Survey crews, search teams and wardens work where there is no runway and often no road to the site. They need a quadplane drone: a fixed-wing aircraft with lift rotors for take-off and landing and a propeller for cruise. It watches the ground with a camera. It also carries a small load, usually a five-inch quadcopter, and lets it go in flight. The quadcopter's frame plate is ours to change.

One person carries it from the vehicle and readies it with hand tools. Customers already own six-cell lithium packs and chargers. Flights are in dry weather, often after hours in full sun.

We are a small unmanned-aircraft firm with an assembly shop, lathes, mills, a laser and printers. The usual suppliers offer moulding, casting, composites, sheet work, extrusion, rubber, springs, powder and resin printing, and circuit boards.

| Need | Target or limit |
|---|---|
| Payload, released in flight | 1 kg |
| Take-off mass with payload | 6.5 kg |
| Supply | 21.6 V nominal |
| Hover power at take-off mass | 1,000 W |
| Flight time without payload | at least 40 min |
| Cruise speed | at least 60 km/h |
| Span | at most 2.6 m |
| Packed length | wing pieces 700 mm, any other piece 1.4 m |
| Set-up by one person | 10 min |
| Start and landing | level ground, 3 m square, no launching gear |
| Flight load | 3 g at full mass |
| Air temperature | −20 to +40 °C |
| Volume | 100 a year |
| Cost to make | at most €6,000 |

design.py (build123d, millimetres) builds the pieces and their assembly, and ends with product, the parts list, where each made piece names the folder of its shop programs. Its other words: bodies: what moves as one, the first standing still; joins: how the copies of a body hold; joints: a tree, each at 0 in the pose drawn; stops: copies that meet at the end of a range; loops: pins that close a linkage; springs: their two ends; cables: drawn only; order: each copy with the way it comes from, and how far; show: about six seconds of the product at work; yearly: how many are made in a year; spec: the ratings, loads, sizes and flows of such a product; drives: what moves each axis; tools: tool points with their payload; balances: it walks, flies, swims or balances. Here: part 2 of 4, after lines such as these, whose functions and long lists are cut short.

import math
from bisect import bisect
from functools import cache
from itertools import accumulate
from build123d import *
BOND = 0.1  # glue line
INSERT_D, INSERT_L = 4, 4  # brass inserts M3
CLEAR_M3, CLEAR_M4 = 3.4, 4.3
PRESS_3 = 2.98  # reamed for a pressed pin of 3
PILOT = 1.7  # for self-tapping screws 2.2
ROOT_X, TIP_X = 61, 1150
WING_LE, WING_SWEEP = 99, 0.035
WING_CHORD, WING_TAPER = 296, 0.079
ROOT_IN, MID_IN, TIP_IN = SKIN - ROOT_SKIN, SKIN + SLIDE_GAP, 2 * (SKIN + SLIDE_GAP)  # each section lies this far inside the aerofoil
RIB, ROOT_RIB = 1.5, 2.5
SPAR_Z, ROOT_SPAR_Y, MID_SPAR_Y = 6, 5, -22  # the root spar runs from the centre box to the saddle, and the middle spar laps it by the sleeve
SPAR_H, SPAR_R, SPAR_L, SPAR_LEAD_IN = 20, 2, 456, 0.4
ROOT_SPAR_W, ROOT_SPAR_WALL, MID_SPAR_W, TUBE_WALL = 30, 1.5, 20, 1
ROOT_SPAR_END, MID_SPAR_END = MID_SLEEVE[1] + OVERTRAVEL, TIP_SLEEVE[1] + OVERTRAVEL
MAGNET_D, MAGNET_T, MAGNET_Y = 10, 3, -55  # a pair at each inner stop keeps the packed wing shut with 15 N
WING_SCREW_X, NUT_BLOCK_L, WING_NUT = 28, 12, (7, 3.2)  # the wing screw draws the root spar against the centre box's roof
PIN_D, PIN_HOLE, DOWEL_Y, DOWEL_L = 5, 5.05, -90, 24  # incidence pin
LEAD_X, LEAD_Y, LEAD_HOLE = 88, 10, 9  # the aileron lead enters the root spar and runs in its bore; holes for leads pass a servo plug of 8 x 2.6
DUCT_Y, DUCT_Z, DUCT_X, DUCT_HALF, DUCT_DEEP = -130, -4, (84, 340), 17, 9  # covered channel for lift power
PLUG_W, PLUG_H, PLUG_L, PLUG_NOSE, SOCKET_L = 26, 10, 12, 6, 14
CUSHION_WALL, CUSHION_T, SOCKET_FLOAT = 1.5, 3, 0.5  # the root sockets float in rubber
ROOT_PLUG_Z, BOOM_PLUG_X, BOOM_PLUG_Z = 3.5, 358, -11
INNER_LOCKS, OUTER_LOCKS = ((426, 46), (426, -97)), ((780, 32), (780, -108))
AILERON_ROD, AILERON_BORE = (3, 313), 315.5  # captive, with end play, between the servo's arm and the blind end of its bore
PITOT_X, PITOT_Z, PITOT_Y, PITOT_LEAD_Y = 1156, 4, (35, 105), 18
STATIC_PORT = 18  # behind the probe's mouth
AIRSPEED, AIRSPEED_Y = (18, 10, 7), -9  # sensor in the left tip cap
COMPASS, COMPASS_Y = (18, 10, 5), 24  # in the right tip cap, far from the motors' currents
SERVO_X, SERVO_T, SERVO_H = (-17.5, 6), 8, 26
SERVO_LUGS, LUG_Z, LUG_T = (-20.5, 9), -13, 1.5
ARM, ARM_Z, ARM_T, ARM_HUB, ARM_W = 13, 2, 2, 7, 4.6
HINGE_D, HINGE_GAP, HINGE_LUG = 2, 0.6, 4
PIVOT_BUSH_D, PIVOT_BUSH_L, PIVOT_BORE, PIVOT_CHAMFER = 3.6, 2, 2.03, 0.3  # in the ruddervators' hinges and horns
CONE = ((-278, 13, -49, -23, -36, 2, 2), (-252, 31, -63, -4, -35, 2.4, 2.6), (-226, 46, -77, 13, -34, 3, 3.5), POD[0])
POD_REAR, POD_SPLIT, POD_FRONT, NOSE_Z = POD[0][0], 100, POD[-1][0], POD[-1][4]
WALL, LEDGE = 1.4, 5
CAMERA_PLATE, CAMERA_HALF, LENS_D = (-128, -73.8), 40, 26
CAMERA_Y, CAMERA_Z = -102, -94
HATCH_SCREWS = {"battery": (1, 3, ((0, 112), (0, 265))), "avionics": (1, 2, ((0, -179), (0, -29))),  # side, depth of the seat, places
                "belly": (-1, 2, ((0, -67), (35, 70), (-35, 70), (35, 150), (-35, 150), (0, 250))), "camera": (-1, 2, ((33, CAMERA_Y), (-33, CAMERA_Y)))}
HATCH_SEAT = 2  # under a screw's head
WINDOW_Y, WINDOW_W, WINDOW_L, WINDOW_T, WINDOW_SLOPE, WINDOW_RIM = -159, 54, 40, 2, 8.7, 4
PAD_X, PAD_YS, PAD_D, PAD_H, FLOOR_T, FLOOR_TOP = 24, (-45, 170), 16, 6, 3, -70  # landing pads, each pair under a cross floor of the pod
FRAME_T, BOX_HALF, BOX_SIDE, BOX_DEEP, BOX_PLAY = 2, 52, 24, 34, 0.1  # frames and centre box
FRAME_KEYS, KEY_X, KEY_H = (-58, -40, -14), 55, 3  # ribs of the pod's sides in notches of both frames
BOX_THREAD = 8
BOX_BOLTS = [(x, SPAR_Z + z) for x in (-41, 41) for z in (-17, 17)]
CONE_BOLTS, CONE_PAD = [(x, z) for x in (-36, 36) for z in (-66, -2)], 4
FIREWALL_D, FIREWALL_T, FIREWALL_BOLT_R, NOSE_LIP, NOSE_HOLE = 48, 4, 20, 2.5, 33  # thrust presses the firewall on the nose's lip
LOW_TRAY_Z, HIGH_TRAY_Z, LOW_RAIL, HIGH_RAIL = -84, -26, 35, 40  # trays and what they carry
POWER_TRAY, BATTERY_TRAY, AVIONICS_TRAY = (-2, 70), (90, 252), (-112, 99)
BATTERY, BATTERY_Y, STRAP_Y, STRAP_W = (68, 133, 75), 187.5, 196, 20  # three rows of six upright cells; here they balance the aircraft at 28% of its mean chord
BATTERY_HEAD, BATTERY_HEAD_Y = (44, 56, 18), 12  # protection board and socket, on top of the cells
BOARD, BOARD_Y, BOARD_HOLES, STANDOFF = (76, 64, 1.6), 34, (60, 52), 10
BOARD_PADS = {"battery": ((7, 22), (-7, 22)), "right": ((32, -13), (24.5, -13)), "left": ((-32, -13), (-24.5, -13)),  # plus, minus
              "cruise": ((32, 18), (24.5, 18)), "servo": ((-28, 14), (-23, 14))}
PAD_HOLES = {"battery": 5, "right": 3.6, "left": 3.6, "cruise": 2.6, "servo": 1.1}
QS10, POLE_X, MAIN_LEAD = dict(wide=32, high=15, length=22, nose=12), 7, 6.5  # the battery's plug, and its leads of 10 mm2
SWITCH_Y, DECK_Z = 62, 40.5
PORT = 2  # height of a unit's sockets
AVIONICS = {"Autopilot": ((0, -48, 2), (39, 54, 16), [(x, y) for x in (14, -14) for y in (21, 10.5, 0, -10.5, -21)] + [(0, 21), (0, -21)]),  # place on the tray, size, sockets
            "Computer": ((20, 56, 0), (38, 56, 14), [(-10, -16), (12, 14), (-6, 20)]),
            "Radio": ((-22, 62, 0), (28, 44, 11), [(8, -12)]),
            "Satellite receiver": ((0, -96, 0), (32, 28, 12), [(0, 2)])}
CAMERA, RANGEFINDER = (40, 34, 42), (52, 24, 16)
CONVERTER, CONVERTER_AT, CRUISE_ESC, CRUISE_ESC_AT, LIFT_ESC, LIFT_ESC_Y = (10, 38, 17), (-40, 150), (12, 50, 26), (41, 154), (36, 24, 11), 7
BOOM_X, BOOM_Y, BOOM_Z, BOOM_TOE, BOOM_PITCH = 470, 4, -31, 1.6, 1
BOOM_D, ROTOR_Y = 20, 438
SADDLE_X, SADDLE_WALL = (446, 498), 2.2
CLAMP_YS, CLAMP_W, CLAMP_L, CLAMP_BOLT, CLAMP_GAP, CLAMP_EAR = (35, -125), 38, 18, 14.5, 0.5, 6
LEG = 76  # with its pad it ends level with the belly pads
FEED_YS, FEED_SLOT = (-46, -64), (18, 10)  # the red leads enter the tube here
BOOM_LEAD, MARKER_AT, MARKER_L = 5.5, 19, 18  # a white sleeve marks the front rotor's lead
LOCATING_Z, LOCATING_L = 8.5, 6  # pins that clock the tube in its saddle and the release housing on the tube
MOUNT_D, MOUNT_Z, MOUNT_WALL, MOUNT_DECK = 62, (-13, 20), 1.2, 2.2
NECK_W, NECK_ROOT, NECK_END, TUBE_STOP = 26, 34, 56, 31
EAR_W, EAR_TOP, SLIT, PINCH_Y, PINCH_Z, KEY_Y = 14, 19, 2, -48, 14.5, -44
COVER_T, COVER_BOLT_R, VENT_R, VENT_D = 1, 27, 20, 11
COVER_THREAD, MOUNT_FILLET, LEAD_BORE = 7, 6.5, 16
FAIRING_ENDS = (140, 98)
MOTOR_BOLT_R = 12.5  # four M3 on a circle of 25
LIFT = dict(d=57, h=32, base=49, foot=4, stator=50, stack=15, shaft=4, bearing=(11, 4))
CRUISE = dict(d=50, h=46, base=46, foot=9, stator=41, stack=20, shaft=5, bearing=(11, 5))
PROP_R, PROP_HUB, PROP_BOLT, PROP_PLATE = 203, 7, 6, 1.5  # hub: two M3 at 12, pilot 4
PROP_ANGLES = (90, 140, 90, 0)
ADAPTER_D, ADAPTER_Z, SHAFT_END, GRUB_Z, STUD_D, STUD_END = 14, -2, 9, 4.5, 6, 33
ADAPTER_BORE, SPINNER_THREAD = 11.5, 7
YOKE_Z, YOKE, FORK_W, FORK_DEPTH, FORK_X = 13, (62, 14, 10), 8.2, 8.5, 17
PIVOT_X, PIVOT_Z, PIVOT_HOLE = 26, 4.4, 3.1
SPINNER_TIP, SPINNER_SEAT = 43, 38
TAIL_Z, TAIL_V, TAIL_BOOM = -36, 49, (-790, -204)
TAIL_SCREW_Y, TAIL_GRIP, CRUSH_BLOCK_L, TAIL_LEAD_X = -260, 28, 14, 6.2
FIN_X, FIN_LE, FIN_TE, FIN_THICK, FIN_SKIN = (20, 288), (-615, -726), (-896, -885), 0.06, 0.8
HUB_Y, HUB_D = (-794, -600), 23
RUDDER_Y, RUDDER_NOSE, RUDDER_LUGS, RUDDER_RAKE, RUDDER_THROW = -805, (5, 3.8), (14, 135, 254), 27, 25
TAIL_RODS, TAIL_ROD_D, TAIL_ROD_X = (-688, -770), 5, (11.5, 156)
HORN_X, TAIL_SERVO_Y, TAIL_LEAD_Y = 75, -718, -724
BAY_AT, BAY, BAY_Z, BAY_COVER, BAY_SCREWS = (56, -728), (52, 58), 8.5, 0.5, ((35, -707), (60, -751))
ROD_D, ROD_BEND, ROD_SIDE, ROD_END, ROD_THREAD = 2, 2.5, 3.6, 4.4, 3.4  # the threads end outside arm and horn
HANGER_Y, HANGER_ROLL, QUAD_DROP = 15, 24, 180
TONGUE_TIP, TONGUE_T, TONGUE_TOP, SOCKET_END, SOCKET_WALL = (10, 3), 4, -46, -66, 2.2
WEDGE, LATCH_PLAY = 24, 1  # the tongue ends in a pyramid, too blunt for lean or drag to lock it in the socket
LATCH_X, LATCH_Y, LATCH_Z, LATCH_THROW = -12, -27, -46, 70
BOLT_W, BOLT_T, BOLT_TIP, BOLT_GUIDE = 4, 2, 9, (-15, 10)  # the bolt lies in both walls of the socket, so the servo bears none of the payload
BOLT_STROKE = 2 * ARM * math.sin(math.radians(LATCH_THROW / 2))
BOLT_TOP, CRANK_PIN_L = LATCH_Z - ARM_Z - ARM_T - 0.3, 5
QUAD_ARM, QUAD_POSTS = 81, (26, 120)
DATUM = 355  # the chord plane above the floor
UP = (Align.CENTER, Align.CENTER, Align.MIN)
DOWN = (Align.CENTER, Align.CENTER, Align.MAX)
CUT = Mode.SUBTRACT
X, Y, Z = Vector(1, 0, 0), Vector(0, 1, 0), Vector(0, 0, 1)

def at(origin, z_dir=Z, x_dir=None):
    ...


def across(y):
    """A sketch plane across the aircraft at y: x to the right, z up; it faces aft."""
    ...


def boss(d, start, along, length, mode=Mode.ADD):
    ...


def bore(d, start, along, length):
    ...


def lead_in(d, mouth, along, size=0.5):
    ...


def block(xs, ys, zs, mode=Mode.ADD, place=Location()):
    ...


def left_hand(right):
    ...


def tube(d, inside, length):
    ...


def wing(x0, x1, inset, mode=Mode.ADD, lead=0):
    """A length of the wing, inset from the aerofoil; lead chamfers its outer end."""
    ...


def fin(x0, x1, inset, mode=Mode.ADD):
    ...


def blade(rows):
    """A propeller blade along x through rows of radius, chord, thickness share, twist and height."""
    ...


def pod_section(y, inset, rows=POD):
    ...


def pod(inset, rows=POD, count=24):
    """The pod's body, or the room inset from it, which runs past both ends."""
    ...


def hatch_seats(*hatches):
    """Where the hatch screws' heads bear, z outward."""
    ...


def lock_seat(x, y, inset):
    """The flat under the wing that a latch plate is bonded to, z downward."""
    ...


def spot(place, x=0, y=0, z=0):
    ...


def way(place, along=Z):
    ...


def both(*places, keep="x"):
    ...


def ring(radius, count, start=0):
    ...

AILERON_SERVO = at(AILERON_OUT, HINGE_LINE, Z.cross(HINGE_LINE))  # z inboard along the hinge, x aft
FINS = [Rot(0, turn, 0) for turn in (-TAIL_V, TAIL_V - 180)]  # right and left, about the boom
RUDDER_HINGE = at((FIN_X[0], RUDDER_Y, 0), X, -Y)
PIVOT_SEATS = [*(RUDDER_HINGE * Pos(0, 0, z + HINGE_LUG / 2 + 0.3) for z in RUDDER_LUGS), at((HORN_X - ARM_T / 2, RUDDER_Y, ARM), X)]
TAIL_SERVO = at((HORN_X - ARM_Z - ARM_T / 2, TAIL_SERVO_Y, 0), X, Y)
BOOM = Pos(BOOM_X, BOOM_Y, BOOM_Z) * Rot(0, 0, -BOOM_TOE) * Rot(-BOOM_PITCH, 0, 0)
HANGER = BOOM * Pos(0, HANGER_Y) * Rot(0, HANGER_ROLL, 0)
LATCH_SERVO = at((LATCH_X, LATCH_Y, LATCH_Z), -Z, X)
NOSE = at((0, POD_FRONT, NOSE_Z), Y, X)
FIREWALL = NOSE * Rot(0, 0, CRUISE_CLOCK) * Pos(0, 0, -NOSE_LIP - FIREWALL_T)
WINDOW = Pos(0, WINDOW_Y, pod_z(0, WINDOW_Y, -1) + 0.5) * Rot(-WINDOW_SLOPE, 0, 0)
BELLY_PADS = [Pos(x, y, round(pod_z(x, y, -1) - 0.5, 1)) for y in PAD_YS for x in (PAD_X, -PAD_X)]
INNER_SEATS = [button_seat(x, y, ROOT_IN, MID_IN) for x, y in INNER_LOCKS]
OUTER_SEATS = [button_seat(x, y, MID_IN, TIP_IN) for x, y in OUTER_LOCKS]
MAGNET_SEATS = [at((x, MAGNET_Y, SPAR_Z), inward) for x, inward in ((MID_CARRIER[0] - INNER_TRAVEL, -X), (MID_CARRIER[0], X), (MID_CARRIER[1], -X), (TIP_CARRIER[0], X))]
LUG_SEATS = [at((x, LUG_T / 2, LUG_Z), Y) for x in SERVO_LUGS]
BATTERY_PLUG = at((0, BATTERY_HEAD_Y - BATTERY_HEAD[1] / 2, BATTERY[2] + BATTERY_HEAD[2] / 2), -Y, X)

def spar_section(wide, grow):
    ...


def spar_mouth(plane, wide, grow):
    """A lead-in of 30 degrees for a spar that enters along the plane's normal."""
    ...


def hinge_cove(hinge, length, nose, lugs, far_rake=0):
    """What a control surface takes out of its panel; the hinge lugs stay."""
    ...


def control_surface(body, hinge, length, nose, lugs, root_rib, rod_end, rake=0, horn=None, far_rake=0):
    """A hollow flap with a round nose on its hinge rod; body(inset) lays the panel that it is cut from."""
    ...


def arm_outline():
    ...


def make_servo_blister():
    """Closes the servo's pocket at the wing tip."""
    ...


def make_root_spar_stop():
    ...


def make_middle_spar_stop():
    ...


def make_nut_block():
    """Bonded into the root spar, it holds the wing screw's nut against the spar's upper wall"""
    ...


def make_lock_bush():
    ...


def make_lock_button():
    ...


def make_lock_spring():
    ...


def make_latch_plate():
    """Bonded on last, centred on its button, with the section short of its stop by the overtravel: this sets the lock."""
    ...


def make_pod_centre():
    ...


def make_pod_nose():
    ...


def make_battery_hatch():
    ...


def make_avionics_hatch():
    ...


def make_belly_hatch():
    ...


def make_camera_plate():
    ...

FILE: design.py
def make_camera_window():
    with BuildPart() as window:
        Cylinder(LENS_D / 2 + 1, WINDOW_T, align=UP)
    return window.part


def make_camera_damper():
    return tube(LENS_D + 7, LENS_D - 3, 2)


def make_autopilot_damper():
    with BuildPart() as pad:
        with BuildSketch():
            RectangleRounded(38, 50, 3)
            RectangleRounded(18, 30, 3, mode=CUT)
        extrude(amount=2)
    return pad.part


def make_sensor_window():
    with BuildPart() as window:
        with BuildSketch():
            RectangleRounded(WINDOW_W, WINDOW_L, 10)
        extrude(amount=WINDOW_T)
    return window.part


def make_rear_cone():
    tip = CONE[0][0]
    with BuildPart() as cone:
        add(pod(0, CONE, 7))
        with BuildPart(mode=CUT):
            add(pod(WALL, CONE, 7))
            block((-30, 30), (tip - 2, tip + 6), (-70, 0), CUT)
            for turn in (45, 135):  # webs round the boom's socket
                block((-80, 80), (tip, POD_REAR - 12), (-0.6, 0.6), CUT, Pos(0, 0, TAIL_Z) * Rot(0, turn, 0))
            for x, z in CONE_BOLTS:
                bore(9, (x, POD_REAR + 2, z), -Y, 45)
            bore(11, (0, TAIL_SCREW_Y, 0), -Z, 70)
        boss(BOOM_D + 4, (0, POD_REAR + FRAME_T, TAIL_Z), -Y, POD_REAR + FRAME_T - tip - 1)  # socket; its end is the pilot in the rear bulkhead
        bore(BOOM_D + 0.3, (0, TAIL_BOOM[1], TAIL_Z), -Y, 90)
        bore(BOOM_D - 3, (0, POD_REAR + 5, TAIL_Z), -Y, 10)
        lead_in(BOOM_D + 0.3, (0, tip, TAIL_Z), Y, 0.8)
        bore(CLEAR_M4, (0, TAIL_SCREW_Y, 0), -Z, 70)
        bore(8, (0, TAIL_SCREW_Y, TAIL_Z + TAIL_GRIP / 2), Z, 20)
        with BuildSketch(Plane.XY.offset(TAIL_Z - TAIL_GRIP / 2)):  # nut trap
            with Locations((0, TAIL_SCREW_Y)):
                RegularPolygon(3.65, 6, major_radius=False)
        extrude(amount=-20, mode=CUT)
        for x, z in CONE_BOLTS:
            bore(INSERT_D, (x, POD_REAR, z), -Y, INSERT_L + 2)
        with BuildSketch(Plane.XY.offset(-100)):  # cooling air leaves under the cone's rim
            with Locations((0, POD_REAR - 6.5)):
                SlotOverall(58, 5)
        extrude(amount=27, mode=CUT)
        with BuildSketch(Plane.YZ.offset(42), Plane.YZ.offset(-62)):  # and at its cheeks
            with Locations((POD_REAR - 6.5, -49)):
                SlotOverall(24, 5, rotation=90)
        extrude(amount=20, mode=CUT)
    return cone.part


def frame_outline(y, inset):
    """The pod's inside at y, as a face in x and z."""
    add(across(y).to_local_coords(Face(pod_section(y, inset))))


def make_main_frame():
    with BuildPart() as frame:
        with BuildSketch():
            frame_outline(ROOT_SPAR_Y, WALL + 0.15)
            with Locations((0, LOW_TRAY_Z + 4)):
                Rectangle(140, 60, align=(Align.CENTER, Align.MAX), mode=CUT)
            with Locations((0, -58)):
                RectangleRounded(96, 80, 8, mode=CUT)
            with Locations([(side * (KEY_X - BOND + 5), z) for side in (1, -1) for z in FRAME_KEYS]):
                Rectangle(10, KEY_H + 2 * BOND, mode=CUT)
            with Locations((0, DECK_Z)):
                SlotOverall(64, 40, mode=CUT)  # way for leads
            with Locations(BOX_BOLTS):
                Circle(CLEAR_M3 / 2, mode=CUT)
        extrude(amount=FRAME_T, dir=Z)
    return frame.part


def make_socket_cushion():
    with BuildPart() as cushion:
        with BuildSketch():
            Rectangle(PLUG_W + 2 * CUSHION_WALL, PLUG_H + 2 * CUSHION_WALL)
            Rectangle(PLUG_W, PLUG_H, mode=CUT)
        extrude(amount=CUSHION_T)
    return cushion.part


def make_centre_box():
    """Drawn as it lies between its frames: x along the span, y up, z aft."""
    with BuildPart() as box:
        with BuildSketch() as side:
            with Locations((0, SPAR_Z)):
                Rectangle(2 * BOX_HALF, BOX_SIDE)
                with GridLocations(2 * BOX_BOLTS[-1][0], 0, 2, 1):
                    SlotCenterToCenter(BOX_BOLTS[1][1] - BOX_BOLTS[0][1], 8, rotation=90)
            fillet([v for v in side.vertices() if abs(abs(v.Y - SPAR_Z) - BOX_SIDE / 2) < 0.01 and abs(v.X) < BOX_HALF - 1], 4.5)
        extrude(amount=BOX_DEEP)
        for x, y in BOX_BOLTS:
            for z, inward in ((0, Z), (BOX_DEEP, -Z)):
                bore(2.5, (x, y, z), inward, BOX_THREAD + 2)
                bore(3, (x, y, z), inward, BOX_THREAD)  # M3 from both faces
        with BuildSketch(Plane((0, SPAR_Z, BOX_DEEP / 2), x_dir=Z, z_dir=X)):  # broached for the root spars
            spar_section(ROOT_SPAR_W, BOX_PLAY / 2)
        extrude(amount=BOX_HALF, both=True, mode=CUT)
        for end in (1, -1):
            spar_mouth(Plane((end * BOX_HALF, SPAR_Z, BOX_DEEP / 2), x_dir=Z, z_dir=-end * X), ROOT_SPAR_W, BOX_PLAY / 2)
            bore(CLEAR_M4, (end * WING_SCREW_X, SPAR_Z, BOX_DEEP / 2), Y, 20)
    return box.part


def make_firewall():
    with BuildPart() as wall:
        with BuildSketch():
            Circle(FIREWALL_D / 2)
            Circle(ADAPTER_D / 2 + 0.75, mode=CUT)
            with PolarLocations(MOTOR_BOLT_R, 4):
                Circle(CLEAR_M3 / 2, mode=CUT)
            with PolarLocations(16, 4, 45):
                Circle(4, mode=CUT)  # cooling air
            with PolarLocations(FIREWALL_BOLT_R, 4):
                Circle(1.5, mode=CUT)  # M3
        extrude(amount=FIREWALL_T)
    return wall.part


def make_power_tray():
    with BuildPart() as tray:
        with BuildSketch():
            with Locations((0, sum(POWER_TRAY) / 2)):
                RectangleRounded(2 * LOW_RAIL + 14, POWER_TRAY[1] - POWER_TRAY[0], 3)
            with Locations((0, BOARD_Y)):
                RectangleRounded(46, 52, 6, mode=CUT)
                with GridLocations(*BOARD_HOLES, 2, 2):
                    Circle(CLEAR_M3 / 2, mode=CUT)
        extrude(amount=FRAME_T)
    return tray.part


def make_battery_tray():
    edge = [(LOW_RAIL + 11, BATTERY_TRAY[0]), (LOW_RAIL + 11, STRAP_Y - STRAP_W), (LOW_RAIL + 5, STRAP_Y + STRAP_W), (26, BATTERY_TRAY[1])]
    with BuildPart() as tray:
        with BuildSketch() as plan:
            Polygon(*edge, *[(-x, y) for x, y in edge[::-1]], align=None)
            fillet(plan.vertices(), 3)
            with Locations((0, STRAP_Y)):
                with GridLocations(BATTERY[0] + 20, 0, 2, 1):
                    Rectangle(20, STRAP_W + 2, mode=CUT)  # notches for the strap
            with Locations((0, 146)):
                RectangleRounded(38, 34, 10, mode=CUT)
            with Locations((0, 228)):
                RectangleRounded(34, 24, 6, mode=CUT)
        extrude(amount=FRAME_T)
    return tray.part


def make_avionics_tray():
    with BuildPart() as tray:
        with BuildSketch():
            with Locations((0, sum(AVIONICS_TRAY) / 2)):
                RectangleRounded(2 * HIGH_RAIL + 10, AVIONICS_TRAY[1] - AVIONICS_TRAY[0], 3)
            with Locations(AVIONICS["Autopilot"][0][:2]):  # ways for leads
                with GridLocations(60, 0, 2, 1):
                    RectangleRounded(16, 44, 5, mode=CUT)
            with Locations((0, ROOT_SPAR_Y), (0, AVIONICS_TRAY[1] + 6)):
                RectangleRounded(60, 36, 8, mode=CUT)
        extrude(amount=FRAME_T)
    return tray.part


def make_power_board():
    with BuildPart() as board:
        with BuildSketch():
            RectangleRounded(*BOARD[:2], 3)
            with GridLocations(*BOARD_HOLES, 2, 2):
                Circle(1.6, mode=CUT)
            for name, d in PAD_HOLES.items():
                with Locations(*BOARD_PADS[name]):
                    Circle(d / 2, mode=CUT)
        extrude(amount=BOARD[2])
    return board.part


# ---------------------------------------------------------------- lift booms

@cache
def make_saddle_right():
    with BuildPart() as saddle:
        wing(*SADDLE_X, ROOT_IN - SADDLE_WALL - BOND)
        block((0, TIP_X), (-250, WING_LE - WING_CHORD + (WING_TAPER - WING_SWEEP) * SADDLE_X[0] - 4), (-20, 20), CUT)
        with BuildSketch(Plane(BOOM).offset(CLAMP_GAP)):  # two pedestals
            with Locations([(0, y) for y in CLAMP_YS]):
                RectangleRounded(CLAMP_W, CLAMP_L, 6)
        extrude(amount=-BOOM_Z)
        block((-1, 1), (CLAMP_YS[1], -5), (BOOM_D / 2 - 1, -BOOM_Z), place=BOOM)  # keel
        wing(SADDLE_X[0] - 1, SADDLE_X[1] + 1, ROOT_IN - BOND, CUT)
        bore(BOOM_D, spot(BOOM, y=-200), way(BOOM, Y), 400)
        for y in CLAMP_YS:
            for x in (CLAMP_BOLT, -CLAMP_BOLT):
                bore(INSERT_D, spot(BOOM, x, y), way(BOOM), INSERT_L + 4)
        bore(3 + 2 * BOND, spot(BOOM, y=CLAMP_YS[0]), way(BOOM), LOCATING_Z + LOCATING_L)
    return saddle.part


def make_saddle_left():
    return left_hand(make_saddle_right())


def clamp_cap(leg):
    with BuildPart() as cap:
        with BuildSketch(Plane.XY.offset(-CLAMP_GAP)):
            RectangleRounded(CLAMP_W, CLAMP_L, 6)
        extrude(amount=-CLAMP_EAR)
        Cylinder(BOOM_D / 2 + 3, CLAMP_L, rotation=(90, 0, 0))
        if leg:
            for z, wide, long in ((-8, 11, 17), (-22, 11, 25), (-42, 10, 24), (-60, 8, 15), (-leg, 6.6, 7)):
                with BuildSketch(Plane.XY.offset(z)):
                    Ellipse(wide / 2, long / 2)
            loft()
        block((-20, 20), (-20, 20), (-CLAMP_GAP, 20), CUT)
        bore(BOOM_D, (0, -20, 0), Y, 40)
        for x in (CLAMP_BOLT, -CLAMP_BOLT):
            bore(CLEAR_M3, (x, 0, 0), -Z, 10)
    return cap.part


def make_boom_cap():
    return clamp_cap(0)


def make_landing_leg():
    return clamp_cap(LEG)


def feed_slots(grow):
    with BuildSketch(Plane.YZ) as slots:
        with Locations([(feed + 3 * end, 0) for end, feed in zip((1, -1), FEED_YS)]):
            SlotOverall(FEED_SLOT[0] + 2 * grow, FEED_SLOT[1] + 2 * grow)
    return slots.sketch


def make_lead_guard():
    """Lines the tube's two slots, so that the power leads can't chafe on carbon"""
    with BuildPart() as guard:
        extrude(feed_slots(2), BOOM_D, dir=-X)
        block((-BOOM_D, 0), FEED_YS, (-6, 6))
        bore(BOOM_D + 2 * BOND, (0, 0, 0), -Y, 100)
        extrude(feed_slots(-BOND), BOOM_D, dir=-X)
        boss(BOOM_D + 3, (0, 0, 0), -Y, 100, Mode.INTERSECT)
        bore(BOOM_D - 3, (0, 0, 0), -Y, 100)
        extrude(feed_slots(-1), BOOM_D, dir=-X, mode=CUT)
    return guard.part


def make_motor_mount():
    """About the rotor's axis, at the height of the tube, which comes from -y."""
    low, top = MOUNT_Z
    with BuildPart() as mount:
        with BuildSketch(Plane.XY.offset(low)) as plan:
            Circle(MOUNT_D / 2)
            Rectangle(NECK_W, NECK_ROOT, align=(Align.CENTER, Align.MAX))
            fillet(plan.vertices().group_by(Axis.Y)[1], MOUNT_FILLET)
        extrude(amount=top - low)
        with BuildSketch(across(-NECK_ROOT)) as neck:
            Circle(BOOM_D / 2 + 2.5)
            Rectangle(EAR_W, EAR_TOP, align=(Align.CENTER, Align.MIN))
            fillet(neck.vertices().group_by(Axis.Y)[-2], 4.5)
        extrude(amount=NECK_END - NECK_ROOT)
        with BuildSketch(Plane.XY.offset(low)) as room:  # for the speed controller
            Circle(MOUNT_D / 2 - MOUNT_WALL)
            with PolarLocations(COVER_BOLT_R + 1, 3, 90):
                Circle(4, mode=CUT)
            fillet([v for v in room.vertices() if math.hypot(v.X, v.Y) > COVER_BOLT_R and abs(v.Y) > 1], MOUNT_FILLET)
        extrude(amount=top - low - MOUNT_DECK, mode=CUT)
        with Locations((0, 0, top)):
            Hole(VENT_D / 2, MOUNT_DECK)
            with PolarLocations(MOTOR_BOLT_R, 4):
                Hole(CLEAR_M3 / 2, MOUNT_DECK)
            with PolarLocations(VENT_R, 4, 45):
                Hole(VENT_D / 2, MOUNT_DECK)
        with Locations((0, 0, low)):
            with PolarLocations(COVER_BOLT_R, 3, 90):
                Cylinder(1.25, COVER_THREAD, align=UP, mode=CUT)  # M2.5
                Cylinder(2.05 / 2, COVER_THREAD + 2, align=UP, mode=CUT)
        bore(BOOM_D + 0.05, (0, -NECK_END, 0), Y, NECK_END - TUBE_STOP)
        bore(LEAD_BORE, (0, -NECK_END, 0), Y, NECK_END - 20)
        lead_in(BOOM_D + 0.05, (0, -NECK_END, 0), Y)
        with BuildSketch(Plane.XY.offset(EAR_TOP)):  # clamp slit
            SlotCenterPoint((0, -NECK_END), (0, -NECK_ROOT - 4), SLIT)
        extrude(amount=-EAR_TOP, mode=CUT)
        bore(CLEAR_M3, (0, PINCH_Y, PINCH_Z), X, EAR_W)
        bore(3, (0, PINCH_Y, PINCH_Z), -X, EAR_W)  # M3
        bore(PRESS_3, (0, KEY_Y, 0), -Z, 20)  # reamed for the pin that sets the motor upright
    return mount.part


def make_mount_cover():
    with BuildPart() as cover:
        with BuildSketch():
            Circle(MOUNT_D / 2)
            with PolarLocations(COVER_BOLT_R, 3, 90):
                Circle(1.45, mode=CUT)
            with PolarLocations(19, 5, 210, 150):
                Circle(3, mode=CUT)  # cooling air
        extrude(amount=COVER_T)
    return cover.part


def boom_fairing(end):
    """A collar on the tube with a tapering hood that fairs the mount's clamp."""
    with BuildPart() as fairing:
        for share, wide, high in ((0, 17, 15), (0.45, 14, 10.5), (1, 5, 4.2)):
            with BuildSketch(across(-NECK_END - share * (end - NECK_END))):
                with Locations((0, 7)):
                    Ellipse(wide / 2, high)
        loft()
        boss(BOOM_D + 5, (0, -NECK_END, 0), -Y, 10)
        for share, wide, high in ((0, 13, 13), (0.55, 7, 6)):
            with BuildSketch(across(-NECK_END - share * (end - NECK_END))):
                with Locations((0, 7)):
                    Ellipse(wide / 2, high)
        loft(mode=CUT)
        bore(BOOM_D + 2 * BOND, (0, 0, 0), -Y, end + 1)
    return fairing.part


def make_front_fairing():
    return boom_fairing(FAIRING_ENDS[0])


def make_rear_fairing():
    return boom_fairing(FAIRING_ENDS[1])


def pyramid(grow, top, bottom, mode=Mode.ADD):
    """The tongue's end, widening downward by WEDGE on all four flanks."""
    sections = []
    for z in (top, bottom):
        with BuildSketch(Plane.XY.offset(z), mode=Mode.PRIVATE) as section:
            Rectangle(*(side + 2 * (grow + (top - z) * math.tan(math.radians(WEDGE))) for side in TONGUE_TIP))
        sections.append(section.sketch)
    loft(sections, ruled=True, mode=mode)


def make_release_housing():
    """A slit collar on the right boom with a socket for the payload's tongue, a guide for the bolt and a bracket for its servo."""
    back, stem = LATCH_Y + SERVO_T / 2, TONGUE_TIP[0] / 2
    lugs = [LATCH_SERVO * seat for seat in LUG_SEATS]
    with BuildPart() as housing:
        with BuildSketch(Plane.XZ):
            Circle(BOOM_D / 2 + 2.5)
            with Locations((17, 0)):
                Rectangle(14, 2 * CLAMP_EAR)
        extrude(amount=7, both=True)
        block((-stem, stem), (-6, 6), (BOLT_TOP, -9))
        pyramid(SOCKET_WALL, TONGUE_TOP + LATCH_PLAY, SOCKET_END)
        block((-stem, stem), BOLT_GUIDE, (BOLT_TOP - BOLT_T - 3, BOLT_TOP + 3))
        block((LATCH_X + SERVO_LUGS[0] - 4, stem), (back, back + 3), (LATCH_Z + 2, LATCH_Z + 20))  # the servo lies on this plate
        block((-stem, stem), (back, 0), (LATCH_Z + 2, LATCH_Z + 14))
        boss(8, (0, 0, 0), Z, LOCATING_Z + LOCATING_L)
        bore(3 + 2 * BOND, (0, 0, 0), Z, BOOM_D)
        for lug in lugs:
            boss(5, spot(lug, z=-LUG_T), -way(lug), 4)
            bore(PILOT, lug.position, -way(lug), 12)
        bore(BOOM_D, (0, -10, 0), Y, 20)
        block((0, 30), (-10, 10), (-0.75, 0.75), CUT)
        bore(CLEAR_M3, (18, 0, 0), -Z, 10)
        bore(INSERT_D, (18, 0, 0), Z, 10)
        pyramid(0.05, TONGUE_TOP + LATCH_PLAY, SOCKET_END - 1, CUT)
        block((-BOLT_W / 2 - 0.15, BOLT_W / 2 + 0.15), BOLT_GUIDE, (BOLT_TOP - BOLT_T - 0.1, BOLT_TOP + 0.2), CUT)
    return housing.part


def make_latch_bolt():
    """Along y from the hanger's axis; the servo's crank pin runs in the slot of its head."""
    crank = LATCH_Y + BOLT_STROKE / 2
    with BuildPart() as bolt:
        with BuildSketch(Plane((0, crank, 0))) as plan:
            Rectangle(BOLT_W, BOLT_TIP - crank, align=(Align.CENTER, Align.MIN))
            fillet(plan.vertices().group_by(Axis.Y)[-1], 1.5)
            RectangleRounded(10, 7, 1.5)
            SlotOverall(5.6, ROD_D + 0.2, mode=CUT)
        extrude(amount=BOLT_T)
    return bolt.part


# ---------------------------------------------------------------- tail

def make_crush_block():
    """Bonded into the tail boom under its screw; the servo leads pass on both sides"""
    with BuildPart() as piece:
        Cylinder(BOOM_D / 2 - TUBE_WALL - BOND, CRUSH_BLOCK_L, rotation=(90, 0, 0))
        chamfer(piece.edges().filter_by(GeomType.CIRCLE), 0.3)
        Hole(CLEAR_M4 / 2)
        Box(8, BOOM_D, BOOM_D, mode=Mode.INTERSECT)
    return piece.part


def make_tail_hub():
    with BuildPart() as half:
        fin(4, FIN_X[0], 0)
        block((0, 30), (-950, HUB_Y[0] + 1), (-20, 20), CUT)
        with BuildPart(mode=CUT):
            fin(HUB_D / 2 + 0.5, FIN_X[0] + 1, 1.3)
            block((0, 30), (-950, HUB_Y[0] + 2.5), (-20, 20), CUT)
            for y in TAIL_RODS:
                block((0, 30), (y - 4, y + 4), (-20, 20), CUT)
    with BuildPart() as hub:
        add(FINS[0] * half.part)
        mirror(about=Plane.YZ)
        with BuildSketch(Plane.YZ):  # sleeve on the boom
            Polygon((HUB_Y[0], 0), (HUB_Y[1], 0), (HUB_Y[1], -HUB_D / 2 + 0.5), (HUB_Y[1] - 5, -HUB_D / 2), (HUB_Y[0], -HUB_D / 2), align=None)
        revolve(axis=Axis.Y)
        bore(BOOM_D + 2 * BOND, (0, TAIL_BOOM[0], 0), Y, 200)
        bore(8, (0, HUB_Y[0], 0), Y, 10)
        for panel in FINS:
            for y in TAIL_RODS:
                bore(TAIL_ROD_D + 2 * BOND, spot(panel, TAIL_ROD_X[0], y), way(panel, X), 15)
            bore(LEAD_HOLE, spot(panel, 0, TAIL_LEAD_Y), way(panel, X), 15)
    return hub.part


def make_tail_panel():
    x0, x1 = FIN_X
    lugs = [TAIL_SERVO * seat * Pos(0, 0, -LUG_T) for seat in LUG_SEATS]
    with BuildPart() as panel:
        fin(x0, x1, 0)
        with BuildSketch(Plane.XY.offset(BAY_Z)):  # flat for the servo's cover
            with Locations(BAY_AT):
                RectangleRounded(*BAY, 4)
        extrude(amount=-4)
        with BuildPart(mode=CUT):
            fin(x0 + RIB, x1 - 1.2, FIN_SKIN)
            block((-RUDDER_NOSE[0] - HINGE_GAP - FIN_SKIN, 120), (-20, 20), (-10, 300), CUT, RUDDER_HINGE)  # rear web
            block((TAIL_ROD_X[1] - 5, TAIL_ROD_X[1] - 3.8), (TAIL_RODS[1] - 8, TAIL_RODS[0] + 6), (-20, 20), CUT)  # rib for the rods
            for x, y in BAY_SCREWS:
                bore(5.5, (x, y, -20), Z, 40)
            for lug in lugs:
                bore(5, lug.position, -Z, 20)
        add(hinge_cove(RUDDER_HINGE, x1 - x0, RUDDER_NOSE, RUDDER_LUGS), mode=CUT)
        block((HORN_X - 34, HORN_X + 4), (TAIL_SERVO_Y + SERVO_LUGS[0] - 4, TAIL_SERVO_Y + SERVO_LUGS[1] + 4), (0, BAY_Z + 1), CUT)
        for x, y in BAY_SCREWS:
            bore(PILOT, (x, y, BAY_Z), -Z, 8)
        for lug in lugs:
            bore(PILOT, lug.position, -Z, 5.6)
        for y in TAIL_RODS:
            bore(TAIL_ROD_D + 2 * BOND, (x0, y, 0), X, TAIL_ROD_X[1] - x0)
        for y in (TAIL_LEAD_Y, -655):  # servo lead, powder
            bore(LEAD_HOLE, (x0, y, 0), X, RIB + 1)
    return panel.part


def make_ruddervator():
    x0, x1 = FIN_X
    rake = math.degrees(math.atan2(RUDDER_RAKE, RUDDER_Y - FIN_TE[0]))
    flap = control_surface(lambda inset: fin(x0 - 2, x1 + 2, inset), RUDDER_HINGE, x1 - x0, RUDDER_NOSE, RUDDER_LUGS, 1.2, x1 - x0 + 1, rake, HORN_X - x0)
    with BuildPart() as rudder:
        add(flap)
        with BuildSketch(Plane.YZ.offset(HORN_X)):  # horn
            with Locations((RUDDER_Y, 0)):
                Polygon((-1.5, 4.3), (2.6, ARM - 1), (-2, ARM + 2), (-16, 3.7), align=None)
            with Locations((RUDDER_Y, ARM)):
                Circle(PIVOT_BUSH_D / 2 + 1.7)
        extrude(amount=ARM_T / 2, both=True)
        for seat in PIVOT_SEATS:
            bore(PIVOT_BUSH_D + BOND, seat.position, X, PIVOT_BUSH_L)
        for aft in (12, 26):
            bore(4.2, (x0, RUDDER_Y - aft, 0), X, 12)  # powder holes
    return rudder.part


def make_pivot_bush():
    """Bonded in on a straight mandrel, which lines the hinge up."""
    with BuildPart() as bush:
        Cylinder(PIVOT_BUSH_D / 2, PIVOT_BUSH_L, align=UP)
        chamfer(bush.edges().group_by(Axis.Z)[-1], PIVOT_CHAMFER)
        Hole(PIVOT_BORE / 2)
    return bush.part


def make_servo_cover():
    with BuildPart() as cover:
        with BuildSketch():
            RectangleRounded(*BAY, 4)
            with Locations([(x - BAY_AT[0], y - BAY_AT[1]) for x, y in BAY_SCREWS]):
                Circle(1.2, mode=CUT)
            with Locations((HORN_X - BAY_AT[0], TAIL_SERVO_Y - BAY_AT[1])):
                SlotOverall(20, 4, rotation=90, mode=CUT)
        extrude(amount=BAY_COVER / 2, both=True)
    return cover.part


def make_pushrod():
    """From the servo arm's hole, at the origin, to the horn's; a bent and threaded end goes through each."""
    length = TAIL_SERVO_Y - RUDDER_Y
    with BuildPart() as rod:
        with BuildLine() as path:
            FilletPolyline((-ROD_END, 0), (ROD_SIDE, 0), (ROD_SIDE, -length), (-ROD_END, -length), radius=ROD_BEND)
        with BuildSketch(Plane.YZ.offset(-ROD_END)):
            Circle(ROD_D / 2)
        sweep(path=path.wire())
    return rod.part


# ---------------------------------------------------------------- folding propeller

def make_propeller_adapter():
    with BuildPart() as adapter:
        with BuildSketch(Plane.XZ):
            Polygon((0, ADAPTER_Z), (ADAPTER_D / 2, ADAPTER_Z), (ADAPTER_D / 2, YOKE_Z), (STUD_D / 2, YOKE_Z),
                    (STUD_D / 2, STUD_END - 0.6), (STUD_D / 2 - 0.6, STUD_END), (0, STUD_END), align=None)
        revolve(axis=Axis.Z)
        bore(CRUISE["shaft"], (0, 0, ADAPTER_Z), Z, ADAPTER_BORE)  # reamed H7
        bore(CRUISE["shaft"] - 0.2, (0, 0, ADAPTER_Z), Z, ADAPTER_BORE + 0.7)
        lead_in(CRUISE["shaft"], (0, 0, ADAPTER_Z), Z, 0.3)
        bore(3, (0, 0, STUD_END), -Z, SPINNER_THREAD)  # M3 for the spinner
        bore(2.5, (0, 0, STUD_END), -Z, SPINNER_THREAD + 2)
        for side in (X, -X):
            bore(4, (0, 0, GRUB_Z), side, ADAPTER_D)  # M4 set screws on the shaft's flats
    return adapter.part


def make_propeller_yoke():
    with BuildPart() as yoke:
        with BuildSketch():
            RectangleRounded(*YOKE[:2], 1)
        extrude(amount=YOKE[2])
        with BuildSketch():
            with GridLocations(2 * FORK_X + 30, 0, 2, 1):
                RectangleRounded(30, FORK_W, 3.5)
        extrude(amount=FORK_DEPTH, mode=CUT)  # the forks' floors stop the opening blades
        Hole(STUD_D / 2 + 0.05)
        for x in (PIVOT_X, -PIVOT_X):
            bore(PIVOT_HOLE, (x, -10, PIVOT_Z), Y, 20)
    return yoke.part


def make_spinner():
    flank = [(25.3, 2.5), (21.5, 18), (14, 33), (5, SPINNER_TIP)]
    with BuildPart() as spinner:
        with BuildSketch(Plane.YZ):
            with BuildLine():
                Spline(flank)
                Polyline(flank[-1], (3.2, SPINNER_TIP), (3.2, SPINNER_SEAT), (CLEAR_M3 / 2, SPINNER_SEAT), (CLEAR_M3 / 2, STUD_END), (12, STUD_END))
                Spline((12, STUD_END), (19.9, 18), (23.8, 2.5))
                Line((23.8, 2.5), flank[0])
            make_face()
        revolve(axis=Axis.Z)
        block((-30, 30), (-YOKE[1] / 2 - 0.2, YOKE[1] / 2 + 0.2), (0, YOKE_Z + YOKE[2] + 0.3), CUT)  # the yoke keys it
        block((-30, 30), (-11, 11), (0, 11), CUT)  # passes the blade bolts
    return spinner.part


# ---------------------------------------------------------------- bought units

def motor_base(d, h, base, foot, stator, stack, shaft, bearing):
    with BuildPart() as piece:
        with BuildSketch():
            Circle(base / 2)
            with PolarLocations(base / 2, 4, 45):
                Circle(base * 0.18, mode=CUT)
        extrude(amount=foot)
        Cylinder(stator * 0.22, h - 6, align=UP)  # bearing tube
        Hole(bearing[0] / 2 - 1)
        bore(bearing[0], (0, 0, 0), Z, bearing[1] + 2)
        bore(bearing[0], (0, 0, h - 6), -Z, bearing[1])
        with PolarLocations(MOTOR_BOLT_R, 4):
            Cylinder(1.5, foot, align=UP, mode=CUT)
    return piece.part


def motor_windings(d, h, base, foot, stator, stack, shaft, bearing):
    with BuildPart() as piece:
        with Locations((0, 0, foot + 4 + stack / 2)):
            Cylinder(stator / 2, stack)
            Cylinder(stator / 2 - 1.5, stack + 6)  # coil ends
            with PolarLocations(stator * 0.45, 12):
                Box(stator * 0.3, stator * 0.04, h, mode=CUT)
        Hole(stator * 0.22)
    return piece.part


def motor_bell(d, h, base, foot, stator, stack, shaft, bearing, rear_shaft=0):
    with BuildPart() as piece:
        with Locations((0, 0, foot + 0.5)):
            Cylinder(d / 2, h - foot - 1.5, align=UP)
            chamfer(piece.edges().group_by(Axis.Z)[-1], 1)
            Cylinder(d / 2 - 1.4, h - foot - 3.5, align=UP, mode=CUT)
        with BuildSketch(Plane.XY.offset(foot + 4)):  # 14 magnets, air gap 0.3
            with PolarLocations(stator / 2 + 0.3, 14):
                Rectangle((d - stator) / 2 - 1.3, stator * 0.17, align=(Align.MIN, Align.CENTER))
        extrude(amount=stack)
        with BuildSketch(Plane.XY.offset(h)):  # air windows
            with PolarLocations((stator + 20) / 4, 6, 30):
                RectangleRounded((stator - 22) / 2, stator * 0.2, 2)
        extrude(amount=-4, mode=CUT)
        boss(18, (0, 0, h), -Z, 5.8)
        boss(shaft - 0.02, (0, 0, h), -Z, h + rear_shaft if rear_shaft else h - 0.5)
        boss(shaft + 3, (0, 0, 1.2), Z, 0.7)  # circlip
        if rear_shaft:
            for side in (1, -1):
                block((side * (shaft / 2 - 0.5), side * shaft), (-3, 3), (-rear_shaft + 1.5, -rear_shaft + 7.5), CUT)
        else:
            boss(shaft, (0, 0, h), Z, 5)
            with PolarLocations(PROP_BOLT, 2):
                Hole(1.5)
    return piece.part


def make_lift_propeller(hand=1):
    """16 x 5.4 inch."""
    plan = ((8, 13, 0.42), (18, 17, 0.27), (34, 28, 0.15), (60, 38, 0.1), (95, 38, 0.09), (135, 32, 0.08), (175, 23, 0.08), (195, 16, 0.08), (PROP_R, 9, 0.1))
    with BuildPart() as propeller:
        blade([(r, chord, thick, min(r - 8, math.degrees(math.atan(137 / (2 * math.pi * r))), 19), PROP_HUB / 2 + min(r - 8, 30) / 20) for r, chord, thick in plan])
        add(propeller.part.rotate(Axis.Z, 180))
        Cylinder(11, PROP_HUB, align=UP)
        Hole(2.05)
        with PolarLocations(PROP_BOLT, 2):
            Hole(1.6)
    return propeller.part if hand > 0 else left_hand(propeller.part)

def make_propeller_plate():
    with BuildPart() as plate:
        with BuildSketch():
            Circle(10.5)
            with PolarLocations(PROP_BOLT, 2):
                Circle(CLEAR_M3 / 2, mode=CUT)
        extrude(amount=PROP_PLATE)
    return plate.part


def make_folding_blade():
    """16 x 8 inch, about its bolt; root 8 wide, bolt 3."""
    with BuildPart() as piece:
        blade([(7, 7, 0.75, 0, 0), (18, 12, 0.38, 16, 2), (36, 23, 0.16, 26, 5.5), (62, 30, 0.11, 20, 8), (95, 29, 0.09, 15, 8),
               (130, 23, 0.09, 12, 5.5), (162, 14, 0.09, 10, 2), (PROP_R - PIVOT_X, 6, 0.14, 9, 0)])
        with BuildSketch(Plane.XZ):
            Circle(4)
            Rectangle(9, 8, align=(Align.MIN, Align.CENTER))
            Circle(1.55, mode=CUT)
        extrude(amount=4, both=True)
    return piece.part


def make_servo_case():
    with BuildPart() as case:
        block(SERVO_X, (-SERVO_T / 2, SERVO_T / 2), (-SERVO_H, 0))
        fillet(case.edges().filter_by(Axis.Z), 1)
        block((SERVO_LUGS[0] - 2.7, SERVO_LUGS[1] + 2.7), (-LUG_T / 2, LUG_T / 2), (LUG_Z - 3, LUG_Z + 3))
        for seat in LUG_SEATS:
            bore(2.3, seat.position, -Y, LUG_T)
        bore(4, (0, 0, 0), -Z, 6)
    return case.part


def make_servo_output():
    with BuildPart() as output:
        boss(3.94, (0, 0, -5.9), Z, 8)
        with BuildSketch(Plane.XY.offset(ARM_Z)):
            arm_outline()
            with Locations((ARM, 0)):
                Circle(PIVOT_BORE / 2, mode=CUT)
        extrude(amount=ARM_T)
    return output.part


def make_plug(grip=0.04, wide=PLUG_W, high=PLUG_H, length=PLUG_L, nose=PLUG_NOSE):
    """Keyed, with its mating face at z = 0 and its nose below, which is tight in the socket by grip."""
    with BuildPart() as plug:
        Box(wide, high, length, align=UP)
        with BuildSketch() as key:
            Rectangle(wide - 3 + grip, high - 3 + grip)
            chamfer(key.vertices().group_by(Axis.X)[-1], 1.5)
        extrude(amount=-nose)
    return plug.part


def make_socket():
    with BuildPart() as socket:
        Box(PLUG_W, PLUG_H, SOCKET_L, align=DOWN)
        add(make_plug(0), mode=CUT)
    return socket.part


def cased(size, ports=(), fins=0):
    """A boxed electronic unit on z = 0, with sockets or cooling fins on top."""
    with BuildPart() as unit:
        Box(*size, align=UP)
        fillet(unit.edges().filter_by(Axis.Z), min(2, size[0] / 5))
        with Locations((0, 0, size[2])):
            if ports:
                with Locations(*ports):
                    Box(5, 5, PORT, align=UP)
            if fins:
                with GridLocations(size[0] / (fins + 3), 0, fins, 1):
                    Box(1.5, size[1], 2, align=DOWN, mode=CUT)
    return unit.part


def make_battery():
    with BuildPart() as battery:
        add(cased(BATTERY))
        add(Pos(0, BATTERY_HEAD_Y, BATTERY[2]) * cased(BATTERY_HEAD))
        add(BATTERY_PLUG * make_plug(0, **QS10), mode=CUT)
    return battery.part


def make_battery_plug():
    with BuildPart() as plug:
        add(make_plug(**QS10))
        with GridLocations(2 * POLE_X, 0, 2, 1):
            Hole(MAIN_LEAD / 2)
    return plug.part


def make_pitot_probe():
    length = PITOT_Y[1] - PITOT_Y[0]
    with BuildPart() as probe:
        add(tube(4, 1.2, length))
        for hole in ring(2, 4, 45):
            bore(0.8, spot(hole, z=length - STATIC_PORT), way(hole, -X), 0.8)
    return probe.part


def box_spar(wide, wall):
    """Along x, with its outer end at the origin."""
    with BuildPart() as spar:
        for grow, mode in ((0, Mode.ADD), (-wall, CUT)):
            with BuildSketch(Plane.YZ):
                spar_section(wide, grow)
            extrude(amount=-SPAR_L, mode=mode)
    return spar.part


def make_root_spar():
    with BuildPart() as spar:
        add(box_spar(ROOT_SPAR_W, ROOT_SPAR_WALL))
        bore(CLEAR_M4, (WING_SCREW_X - ROOT_SPAR_END, 0, 0), Z, SPAR_H)
        bore(LEAD_HOLE, (LEAD_X - ROOT_SPAR_END, -ROOT_SPAR_W, 0), Y, 2 * ROOT_SPAR_W)
    return spar.part


def make_camera():
    with BuildPart() as camera:
        add(cased(CAMERA, [(0, 0)]))
        Cylinder(LENS_D / 2 - 3, 4.5, align=DOWN)
    return camera.part


def make_rangefinder():
    with BuildPart() as finder:
        add(cased(RANGEFINDER, [(-20, 0)]))
        with GridLocations(20, 0, 2, 1):
            Cylinder(7.5, 1.5, align=DOWN)
    return finder.part


def make_strap():
    side = [(BATTERY[0] / 2, -FRAME_T), (BATTERY[0] / 2, BATTERY[2]), (BATTERY_HEAD[0] / 2, BATTERY[2] + BATTERY_HEAD[2])]
    corners = [*side, *[(-x, z) for x, z in side[::-1]]]
    with BuildPart() as strap:
        with BuildSketch(Plane.XZ):
            Polygon(*corners, align=None)
            offset(amount=1.2)
            Polygon(*corners, align=None, mode=CUT)
        extrude(amount=STRAP_W / 2, both=True)
    return strap.part


def make_safety_switch():
    with BuildPart() as switch:
        boss(9.5, (0, 0, -14), Z, 10)
        boss(7, (0, 0, -4), Z, 7)
        boss(4, (0, 0, 3), Z, 5)
        block((-3, 3), (-0.3, 0.3), (-19.1, -14))
    return switch.part


def make_insert():
    with BuildPart() as insert:
        Cylinder(INSERT_D / 2, INSERT_L, align=DOWN)
        Hole(1.5)
    return insert.part


def rubber_foot(d, high):
    with BuildPart() as foot:
        Cone(0.42 * d, d / 2, high, align=DOWN)
    return foot.part


def quad_motors():
    return [at((x * QUAD_ARM, -TONGUE_T / 2, z * QUAD_ARM), -Y, X) for x in (1, -1) for z in (1, -1)]


def make_quad_frame():
    """The carried quadcopter hangs nose down by a tongue of its bottom plate."""
    eye, root = QUAD_DROP + BOLT_TOP, QUAD_DROP + SOCKET_END - 1
    with BuildPart() as frame:
        with BuildSketch(Plane.XZ):
            RectangleRounded(38, 150, 8)
            for turn in (45, 135):
                Rectangle(2 * math.sqrt(2) * QUAD_ARM, 13, rotation=turn)
            with GridLocations(2 * QUAD_ARM, 2 * QUAD_ARM, 2, 2):
                Circle(15)
            Rectangle(24, root, align=(Align.CENTER, Align.MIN))
        extrude(amount=TONGUE_T / 2, both=True)
        pyramid(0, QUAD_DROP + TONGUE_TOP, root)
        block((-BOLT_W / 2 - 0.6, BOLT_W / 2 + 0.6), (-10, 10), (eye - BOLT_T - LATCH_PLAY - 0.4, eye), CUT)  # for the bolt
        block((-15, 15), (-20, 0), (-15, 15))  # flight stack
        with BuildSketch(Plane.XZ):
            with GridLocations(*QUAD_POSTS, 2, 2):
                Circle(2.5)
        extrude(amount=22)
        with BuildSketch(Plane.XZ.offset(22)):
            RectangleRounded(34, 130, 6)
        extrude(amount=2)
        with BuildSketch(Plane.YZ.offset(14), Plane.YZ.offset(-17)):  # camera cage
            with Locations((-8, -72)):
                Circle(21)
                Circle(14, mode=CUT)
        extrude(amount=3)
    return frame.part


def make_quad_motor():
    with BuildPart() as motor:
        Cylinder(14, 18, align=UP)
        chamfer(motor.edges().filter_by(GeomType.CIRCLE), 2)
        Cylinder(2.5, 31, align=UP)
    return motor.part


def make_quad_propeller():
    with BuildPart() as propeller:
        blade([(5, 6, 0.3, 30, 3.5), (22, 13, 0.12, 28, 3.5), (45, 12, 0.1, 20, 3.5), (64, 5, 0.16, 14, 3.5)])
        add([propeller.part.rotate(Axis.Z, turn) for turn in (120, 240)])
        Cylinder(7, 7, align=UP)
        Hole(2.5)
    return propeller.part


def make_quad_camera():
    with BuildPart() as camera:
        Box(28, 20, 22, align=UP)
        Cylinder(7, 9, align=DOWN)
    return camera.part


def screw(d, length, head, high, key):
    """Origin under the head; a low head is domed."""
    with BuildPart() as piece:
        with BuildSketch(Plane.XZ):
            with BuildLine():
                Polyline((head / 2, 0.2), (head / 2, 0), (d / 2, 0), (d / 2, 0.3 - length), (d / 2 - 0.3, -length), (0, -length), (0, high), (key * 0.62, high))
                if high < d:
                    RadiusArc((key * 0.62, high), (head / 2, 0.2), head * 0.55)
                else:
                    Polyline((key * 0.62, high), (head / 2 - 0.3, high), (head / 2, high - 0.3), (head / 2, 0.2))
            make_face()
        revolve(axis=Axis.Z)
        with BuildSketch(Plane.XY.offset(high)):
            RegularPolygon(key / 2, 6, major_radius=False)
        extrude(amount=-0.55 * high, mode=CUT)
    return piece.part


def hexagon(flats, length, thread):
    with BuildPart() as piece:
        with BuildSketch():
            RegularPolygon(flats / 2, 6, major_radius=False)
            Circle(thread / 2, mode=CUT)
        extrude(amount=length)
    return piece.part


def lock_nut(thread, flats, metal, high):
    with BuildPart() as nut:
        add(hexagon(flats, metal, thread))
        with Locations((0, 0, metal)):
            Cone(0.47 * flats, 0.4 * flats, high - metal, align=UP)
        bore(thread, (0, 0, 0), Z, high)
    return nut.part


def dowel(d, length):
    with BuildPart() as pin:
        Cylinder(d / 2, length, align=UP)
        chamfer(pin.edges().filter_by(GeomType.CIRCLE), d / 10)
    return pin.part


def make_set_screw():
    with BuildPart() as piece:
        Cylinder(2, 5, align=DOWN)
        chamfer(piece.edges().group_by(Axis.Z)[0], 0.5)
        with BuildSketch():
            RegularPolygon(1, 6, major_radius=False)
        extrude(amount=-1.6, mode=CUT)
    return piece.part


# ---------------------------------------------------------------- assembly

AIR = Pos(0, 0, DATUM)
BUTTONS = both(*[AIR * seat for seat in (*INNER_SEATS, *OUTER_SEATS)])
LATCH_PLATES = both(*[AIR * lock_seat(x, y, inset) for locks, inset in ((INNER_LOCKS, ROOT_IN), (OUTER_LOCKS, MID_IN)) for x, y in locks])
MAGNETS = both(*[AIR * seat * Pos(0, 0, BOND) for seat in MAGNET_SEATS])
BOOMS = both(AIR * BOOM, keep="y")
ROTORS = [boom * Rot(0, 0, turn) * Pos(0, ROTOR_Y) for boom in BOOMS for turn in (0, 180)]  # right front, right rear, left front, left rear
LIFT_MOTORS = [rotor * Pos(0, 0, MOUNT_Z[1]) for rotor in ROTORS]
BELLS = [motor * Rot(0, 0, turn) for motor, turn in zip(LIFT_MOTORS, PROP_ANGLES)]
PROPS = [bell * Pos(0, 0, LIFT["h"]) for bell in BELLS]
COVERS = [rotor * Pos(0, 0, MOUNT_Z[0] - COVER_T) for rotor in ROTORS]
CRUISE_MOTOR = AIR * FIREWALL * Rot(180, 0, 0) * Rot(0, 0, 45)
CRUISE_BELL = AIR * NOSE * Pos(0, 0, -NOSE_LIP - FIREWALL_T) * Rot(180, 0, 0)
PIVOTS = [AIR * NOSE * Rot(0, 0, turn) * Pos(PIVOT_X, 0, YOKE_Z + PIVOT_Z) for turn in (0, 180)]
TAILS = [AIR * Pos(0, 0, TAIL_Z) * panel for panel in FINS]
SERVOS = [*both(AIR * AILERON_SERVO), *(tail * TAIL_SERVO for tail in TAILS), AIR * HANGER * LATCH_SERVO]
OUTPUTS = [*SERVOS[:2], *(servo * Rot(0, 0, 90) for servo in SERVOS[2:4]), SERVOS[4] * Rot(0, 0, -LATCH_THROW / 2)]
PLUGS = [*both(AIR * at((ROOT_X, DUCT_Y, ROOT_PLUG_Z), X, Y)), *both(AIR * at((BOOM_PLUG_X, DUCT_Y, BOOM_PLUG_Z), X, Y))]
LOW_DECK, HIGH_DECK = AIR * Pos(0, 0, LOW_TRAY_Z + FRAME_T), AIR * Pos(0, 0, HIGH_TRAY_Z + FRAME_T)
POWER_BOARD = LOW_DECK * Pos(0, BOARD_Y, STANDOFF)
POSTS = [Pos(x * BOARD_HOLES[0] / 2, y * BOARD_HOLES[1] / 2) for x in (1, -1) for y in (1, -1)]
QUAD = AIR * HANGER * Pos(0, 0, -QUAD_DROP)
FLIP = Rot(180, 0, 0)
TUBES = [BOOMS[0], BOOMS[1] * Rot(0, 180, 0)]
PUSHRODS = [tail * Pos(HORN_X, TAIL_SERVO_Y, ARM) for tail in TAILS]
AIRSPEED_SEAT = AIR * at((2 - TIP_X, AIRSPEED_Y, PITOT_Z), X, Y)
TUBE_HALF = ROTOR_Y - TUBE_STOP
ROOT_SPARS, MID_SPARS = both(AIR * Pos(ROOT_SPAR_END, ROOT_SPAR_Y, SPAR_Z)), both(AIR * Pos(MID_SPAR_END, MID_SPAR_Y, SPAR_Z))
WING_FIXINGS = both(AIR * Pos(WING_SCREW_X, ROOT_SPAR_Y, SPAR_Z))
COMPASS_SEAT = AIR * at((TIP_X - 2, COMPASS_Y, PITOT_Z), -X, Y)
BATTERY_SEAT = LOW_DECK * Pos(0, BATTERY_Y)
CRANK_PIN = OUTPUTS[4] * Pos(ARM, 0, ARM_Z)


def bearing_seats(motor, sizes):
    return [motor * Pos(0, 0, z) for z in (2, sizes["h"] - 6 - sizes["bearing"][1])]


def lead_loop(k, i):
    """The corners of a red lead, from the boom's plug down and round into the tube; k is the side, i the rotor."""
    s, back = 1 - 2 * k, BOOM_PLUG_X + PLUG_L
    x, y, feed = s * (back + 19 + 6.5 * i), DUCT_Y + 3.2 - 6.4 * i, FEED_YS[i]
    return [spot(AIR, s * back, y, BOOM_PLUG_Z), spot(AIR, x, y, BOOM_PLUG_Z), spot(AIR, x, y + 6, -56 + 3 * i),
            spot(BOOMS[k], s * (8 * i - 72), feed, -17), spot(BOOMS[k], s * -28, feed), spot(BOOMS[k], 0, feed)]


MARKERS = [at(start, end - start) * Pos(0, 0, MARKER_AT) for start, end in (lead_loop(k, 0)[2:4] for k in range(2))]


def make_lift_boom():
    with BuildPart() as boom:
        Cylinder(BOOM_D / 2, 2 * TUBE_HALF, rotation=(90, 0, 0))
        bore(BOOM_D - 2 * TUBE_WALL, (0, -TUBE_HALF, 0), Y, 2 * TUBE_HALF)
        for y in (ROTOR_Y + KEY_Y, -ROTOR_Y - KEY_Y, CLAMP_YS[0]):  # for the mounts' and the saddle's pins
            bore(3.1, (0, y, -BOOM_D), Z, 2 * BOOM_D)
        bore(3.1, (0, HANGER_Y, 0), way(Rot(0, HANGER_ROLL, 0)), BOOM_D)
        extrude(feed_slots(0), BOOM_D, dir=-X, mode=CUT)
    return boom.part


def make_tail_boom():
    with BuildPart() as boom:
        boss(BOOM_D, (0, TAIL_BOOM[0], 0), Y, TAIL_BOOM[1] - TAIL_BOOM[0])
        bore(BOOM_D - 2 * TUBE_WALL, (0, TAIL_BOOM[0], 0), Y, TAIL_BOOM[1] - TAIL_BOOM[0])
        bore(CLEAR_M4, (0, TAIL_SCREW_Y, -BOOM_D), Z, 2 * BOOM_D)
        for panel in FINS:
            bore(LEAD_HOLE, (0, TAIL_LEAD_Y, 0), way(panel, X), BOOM_D)
    return boom.part


if __name__ == "__main__":
    m3 = {length: screw(3, length, 5.7, 1.65, 2) for length in (6, 8, 10, 12)}
    cap_screw, cover_screw = screw(3, 12, 5.5, 3, 2.5), screw(2.5, 6, 4.5, 2.5, 2)
    tapping, rod_nut, blade_nut = screw(2.2, 6.5, 4.2, 1.8, 1.8), lock_nut(2, 4, 1.6, 2.2), lock_nut(3, 5.5, 2.4, 4)
    insert, standoff, plug, socket = make_insert(), hexagon(5.5, STANDOFF, 3), make_plug(), make_socket()
    main_frame, lock_bush, button, spring, latch_plate = make_main_frame(), make_lock_bush(), make_lock_button(), make_lock_spring(), make_latch_plate()
    root_spar, middle_spar, root_stop, middle_stop = make_root_spar(), box_spar(MID_SPAR_W, TUBE_WALL), make_root_spar_stop(), make_middle_spar_stop()
    nut_block, wing_nut, wing_screw, incidence_pin = make_nut_block(), hexagon(*WING_NUT, 4), screw(4, 10, 7, 4, 3), dowel(PIN_D, DOWEL_L)
    magnet, cushion, pivot_bush = Cylinder(MAGNET_D / 2, MAGNET_T, align=UP), make_socket_cushion(), make_pivot_bush()
    tail_panel, ruddervator = make_tail_panel(), make_ruddervator()
    lead_guard, lead_sleeve, locating_pin = make_lead_guard(), tube(BOOM_LEAD + 1, BOOM_LEAD, MARKER_L), dowel(3, LOCATING_L)
    aileron_rod, rudder_rod, tail_rod = dowel(HINGE_D, AILERON_ROD[1] - AILERON_ROD[0]), dowel(HINGE_D, 262), tube(TAIL_ROD_D, 3.5, TAIL_ROD_X[1] - TAIL_ROD_X[0])
    servo_case, servo_output, servo_cover, blister, pushrod = make_servo_case(), make_servo_output(), make_servo_cover(), make_servo_blister(), make_pushrod()
    lift_boom, boom_cap, landing_leg, mount, mount_cover = make_lift_boom(), make_boom_cap(), make_landing_leg(), make_motor_mount(), make_mount_cover()
    front_fairing, rear_fairing, key_pin, lift_controller = make_front_fairing(), make_rear_fairing(), dowel(3, 4), cased(LIFT_ESC, fins=5)
    lift_base, lift_windings, lift_bell = motor_base(**LIFT), motor_windings(**LIFT), motor_bell(**LIFT)
    lift_bearing, cruise_bearing = (tube(m["bearing"][0], m["shaft"], m["bearing"][1]) for m in (LIFT, CRUISE))
    ccw, cw, propeller_plate, folding_blade, blade_bolt = make_lift_propeller(1), make_lift_propeller(-1), make_propeller_plate(), make_folding_blade(), screw(3, 20, 5.5, 3, 2.5)
    belly_pad, leg_pad, quad_motor, quad_propeller = rubber_foot(PAD_D, PAD_H), rubber_foot(6, 3), make_quad_motor(), make_quad_propeller()
    avionics = {name: HIGH_DECK * Pos(place) * cased(size, ports) for name, (place, size, ports) in AVIONICS.items()}

    assembly = Compound(children=[
        AIR * make_pod_centre(),  # Pod centre-1
        AIR * make_pod_nose(),  # Pod nose-1
        AIR * make_rear_cone(),  # Rear cone-1
        AIR * make_battery_hatch(),  # Battery hatch-1
        AIR * make_avionics_hatch(),  # Avionics hatch-1
        AIR * make_belly_hatch(),  # Belly hatch-1
        AIR * make_camera_plate(),  # Camera plate-1
        *[AIR * seat * Pos(0, 0, -HATCH_SEAT) * insert for seat in hatch_seats(*HATCH_SCREWS)],  # Hatch insert
        *[AIR * seat * m3[6] for seat in hatch_seats(*HATCH_SCREWS)],  # Hatch screw
        *[AIR * pad * belly_pad for pad in BELLY_PADS],  # Belly pad
        AIR * WINDOW * make_sensor_window(),  # Sensor window-1
        AIR * WINDOW * Pos(0, 0, WINDOW_RIM) * make_rangefinder(),  # Rangefinder-1
        AIR * Pos(0, CAMERA_Y, CAMERA_Z - 5.5 - WINDOW_T) * make_camera_window(),  # Camera window-1
        AIR * Pos(0, CAMERA_Y, CAMERA_Z - 2) * make_camera_damper(),  # Camera damper-1
        AIR * Pos(0, CAMERA_Y, CAMERA_Z) * make_camera(),  # Camera-1
        *[AIR * across(y).location * main_frame for y in (ROOT_SPAR_Y + BOX_DEEP / 2 + FRAME_T, ROOT_SPAR_Y - BOX_DEEP / 2)],  # Main frame
        AIR * across(ROOT_SPAR_Y + BOX_DEEP / 2).location * make_centre_box(),  # Centre box-1
        *[AIR * at((x, ROOT_SPAR_Y + end * (BOX_DEEP / 2 + FRAME_T), z), end * Y) * m3[8] for end in (1, -1) for x, z in BOX_BOLTS],  # Box screw
        *[AIR * at((x, POD_REAR, z), Y) * insert for x, z in CONE_BOLTS],  # Cone insert
        *[AIR * at((x, POD_REAR + CONE_PAD, z), Y) * m3[8] for x, z in CONE_BOLTS],  # Cone screw
        AIR * Pos(0, 0, LOW_TRAY_Z) * make_power_tray(),  # Power tray-1
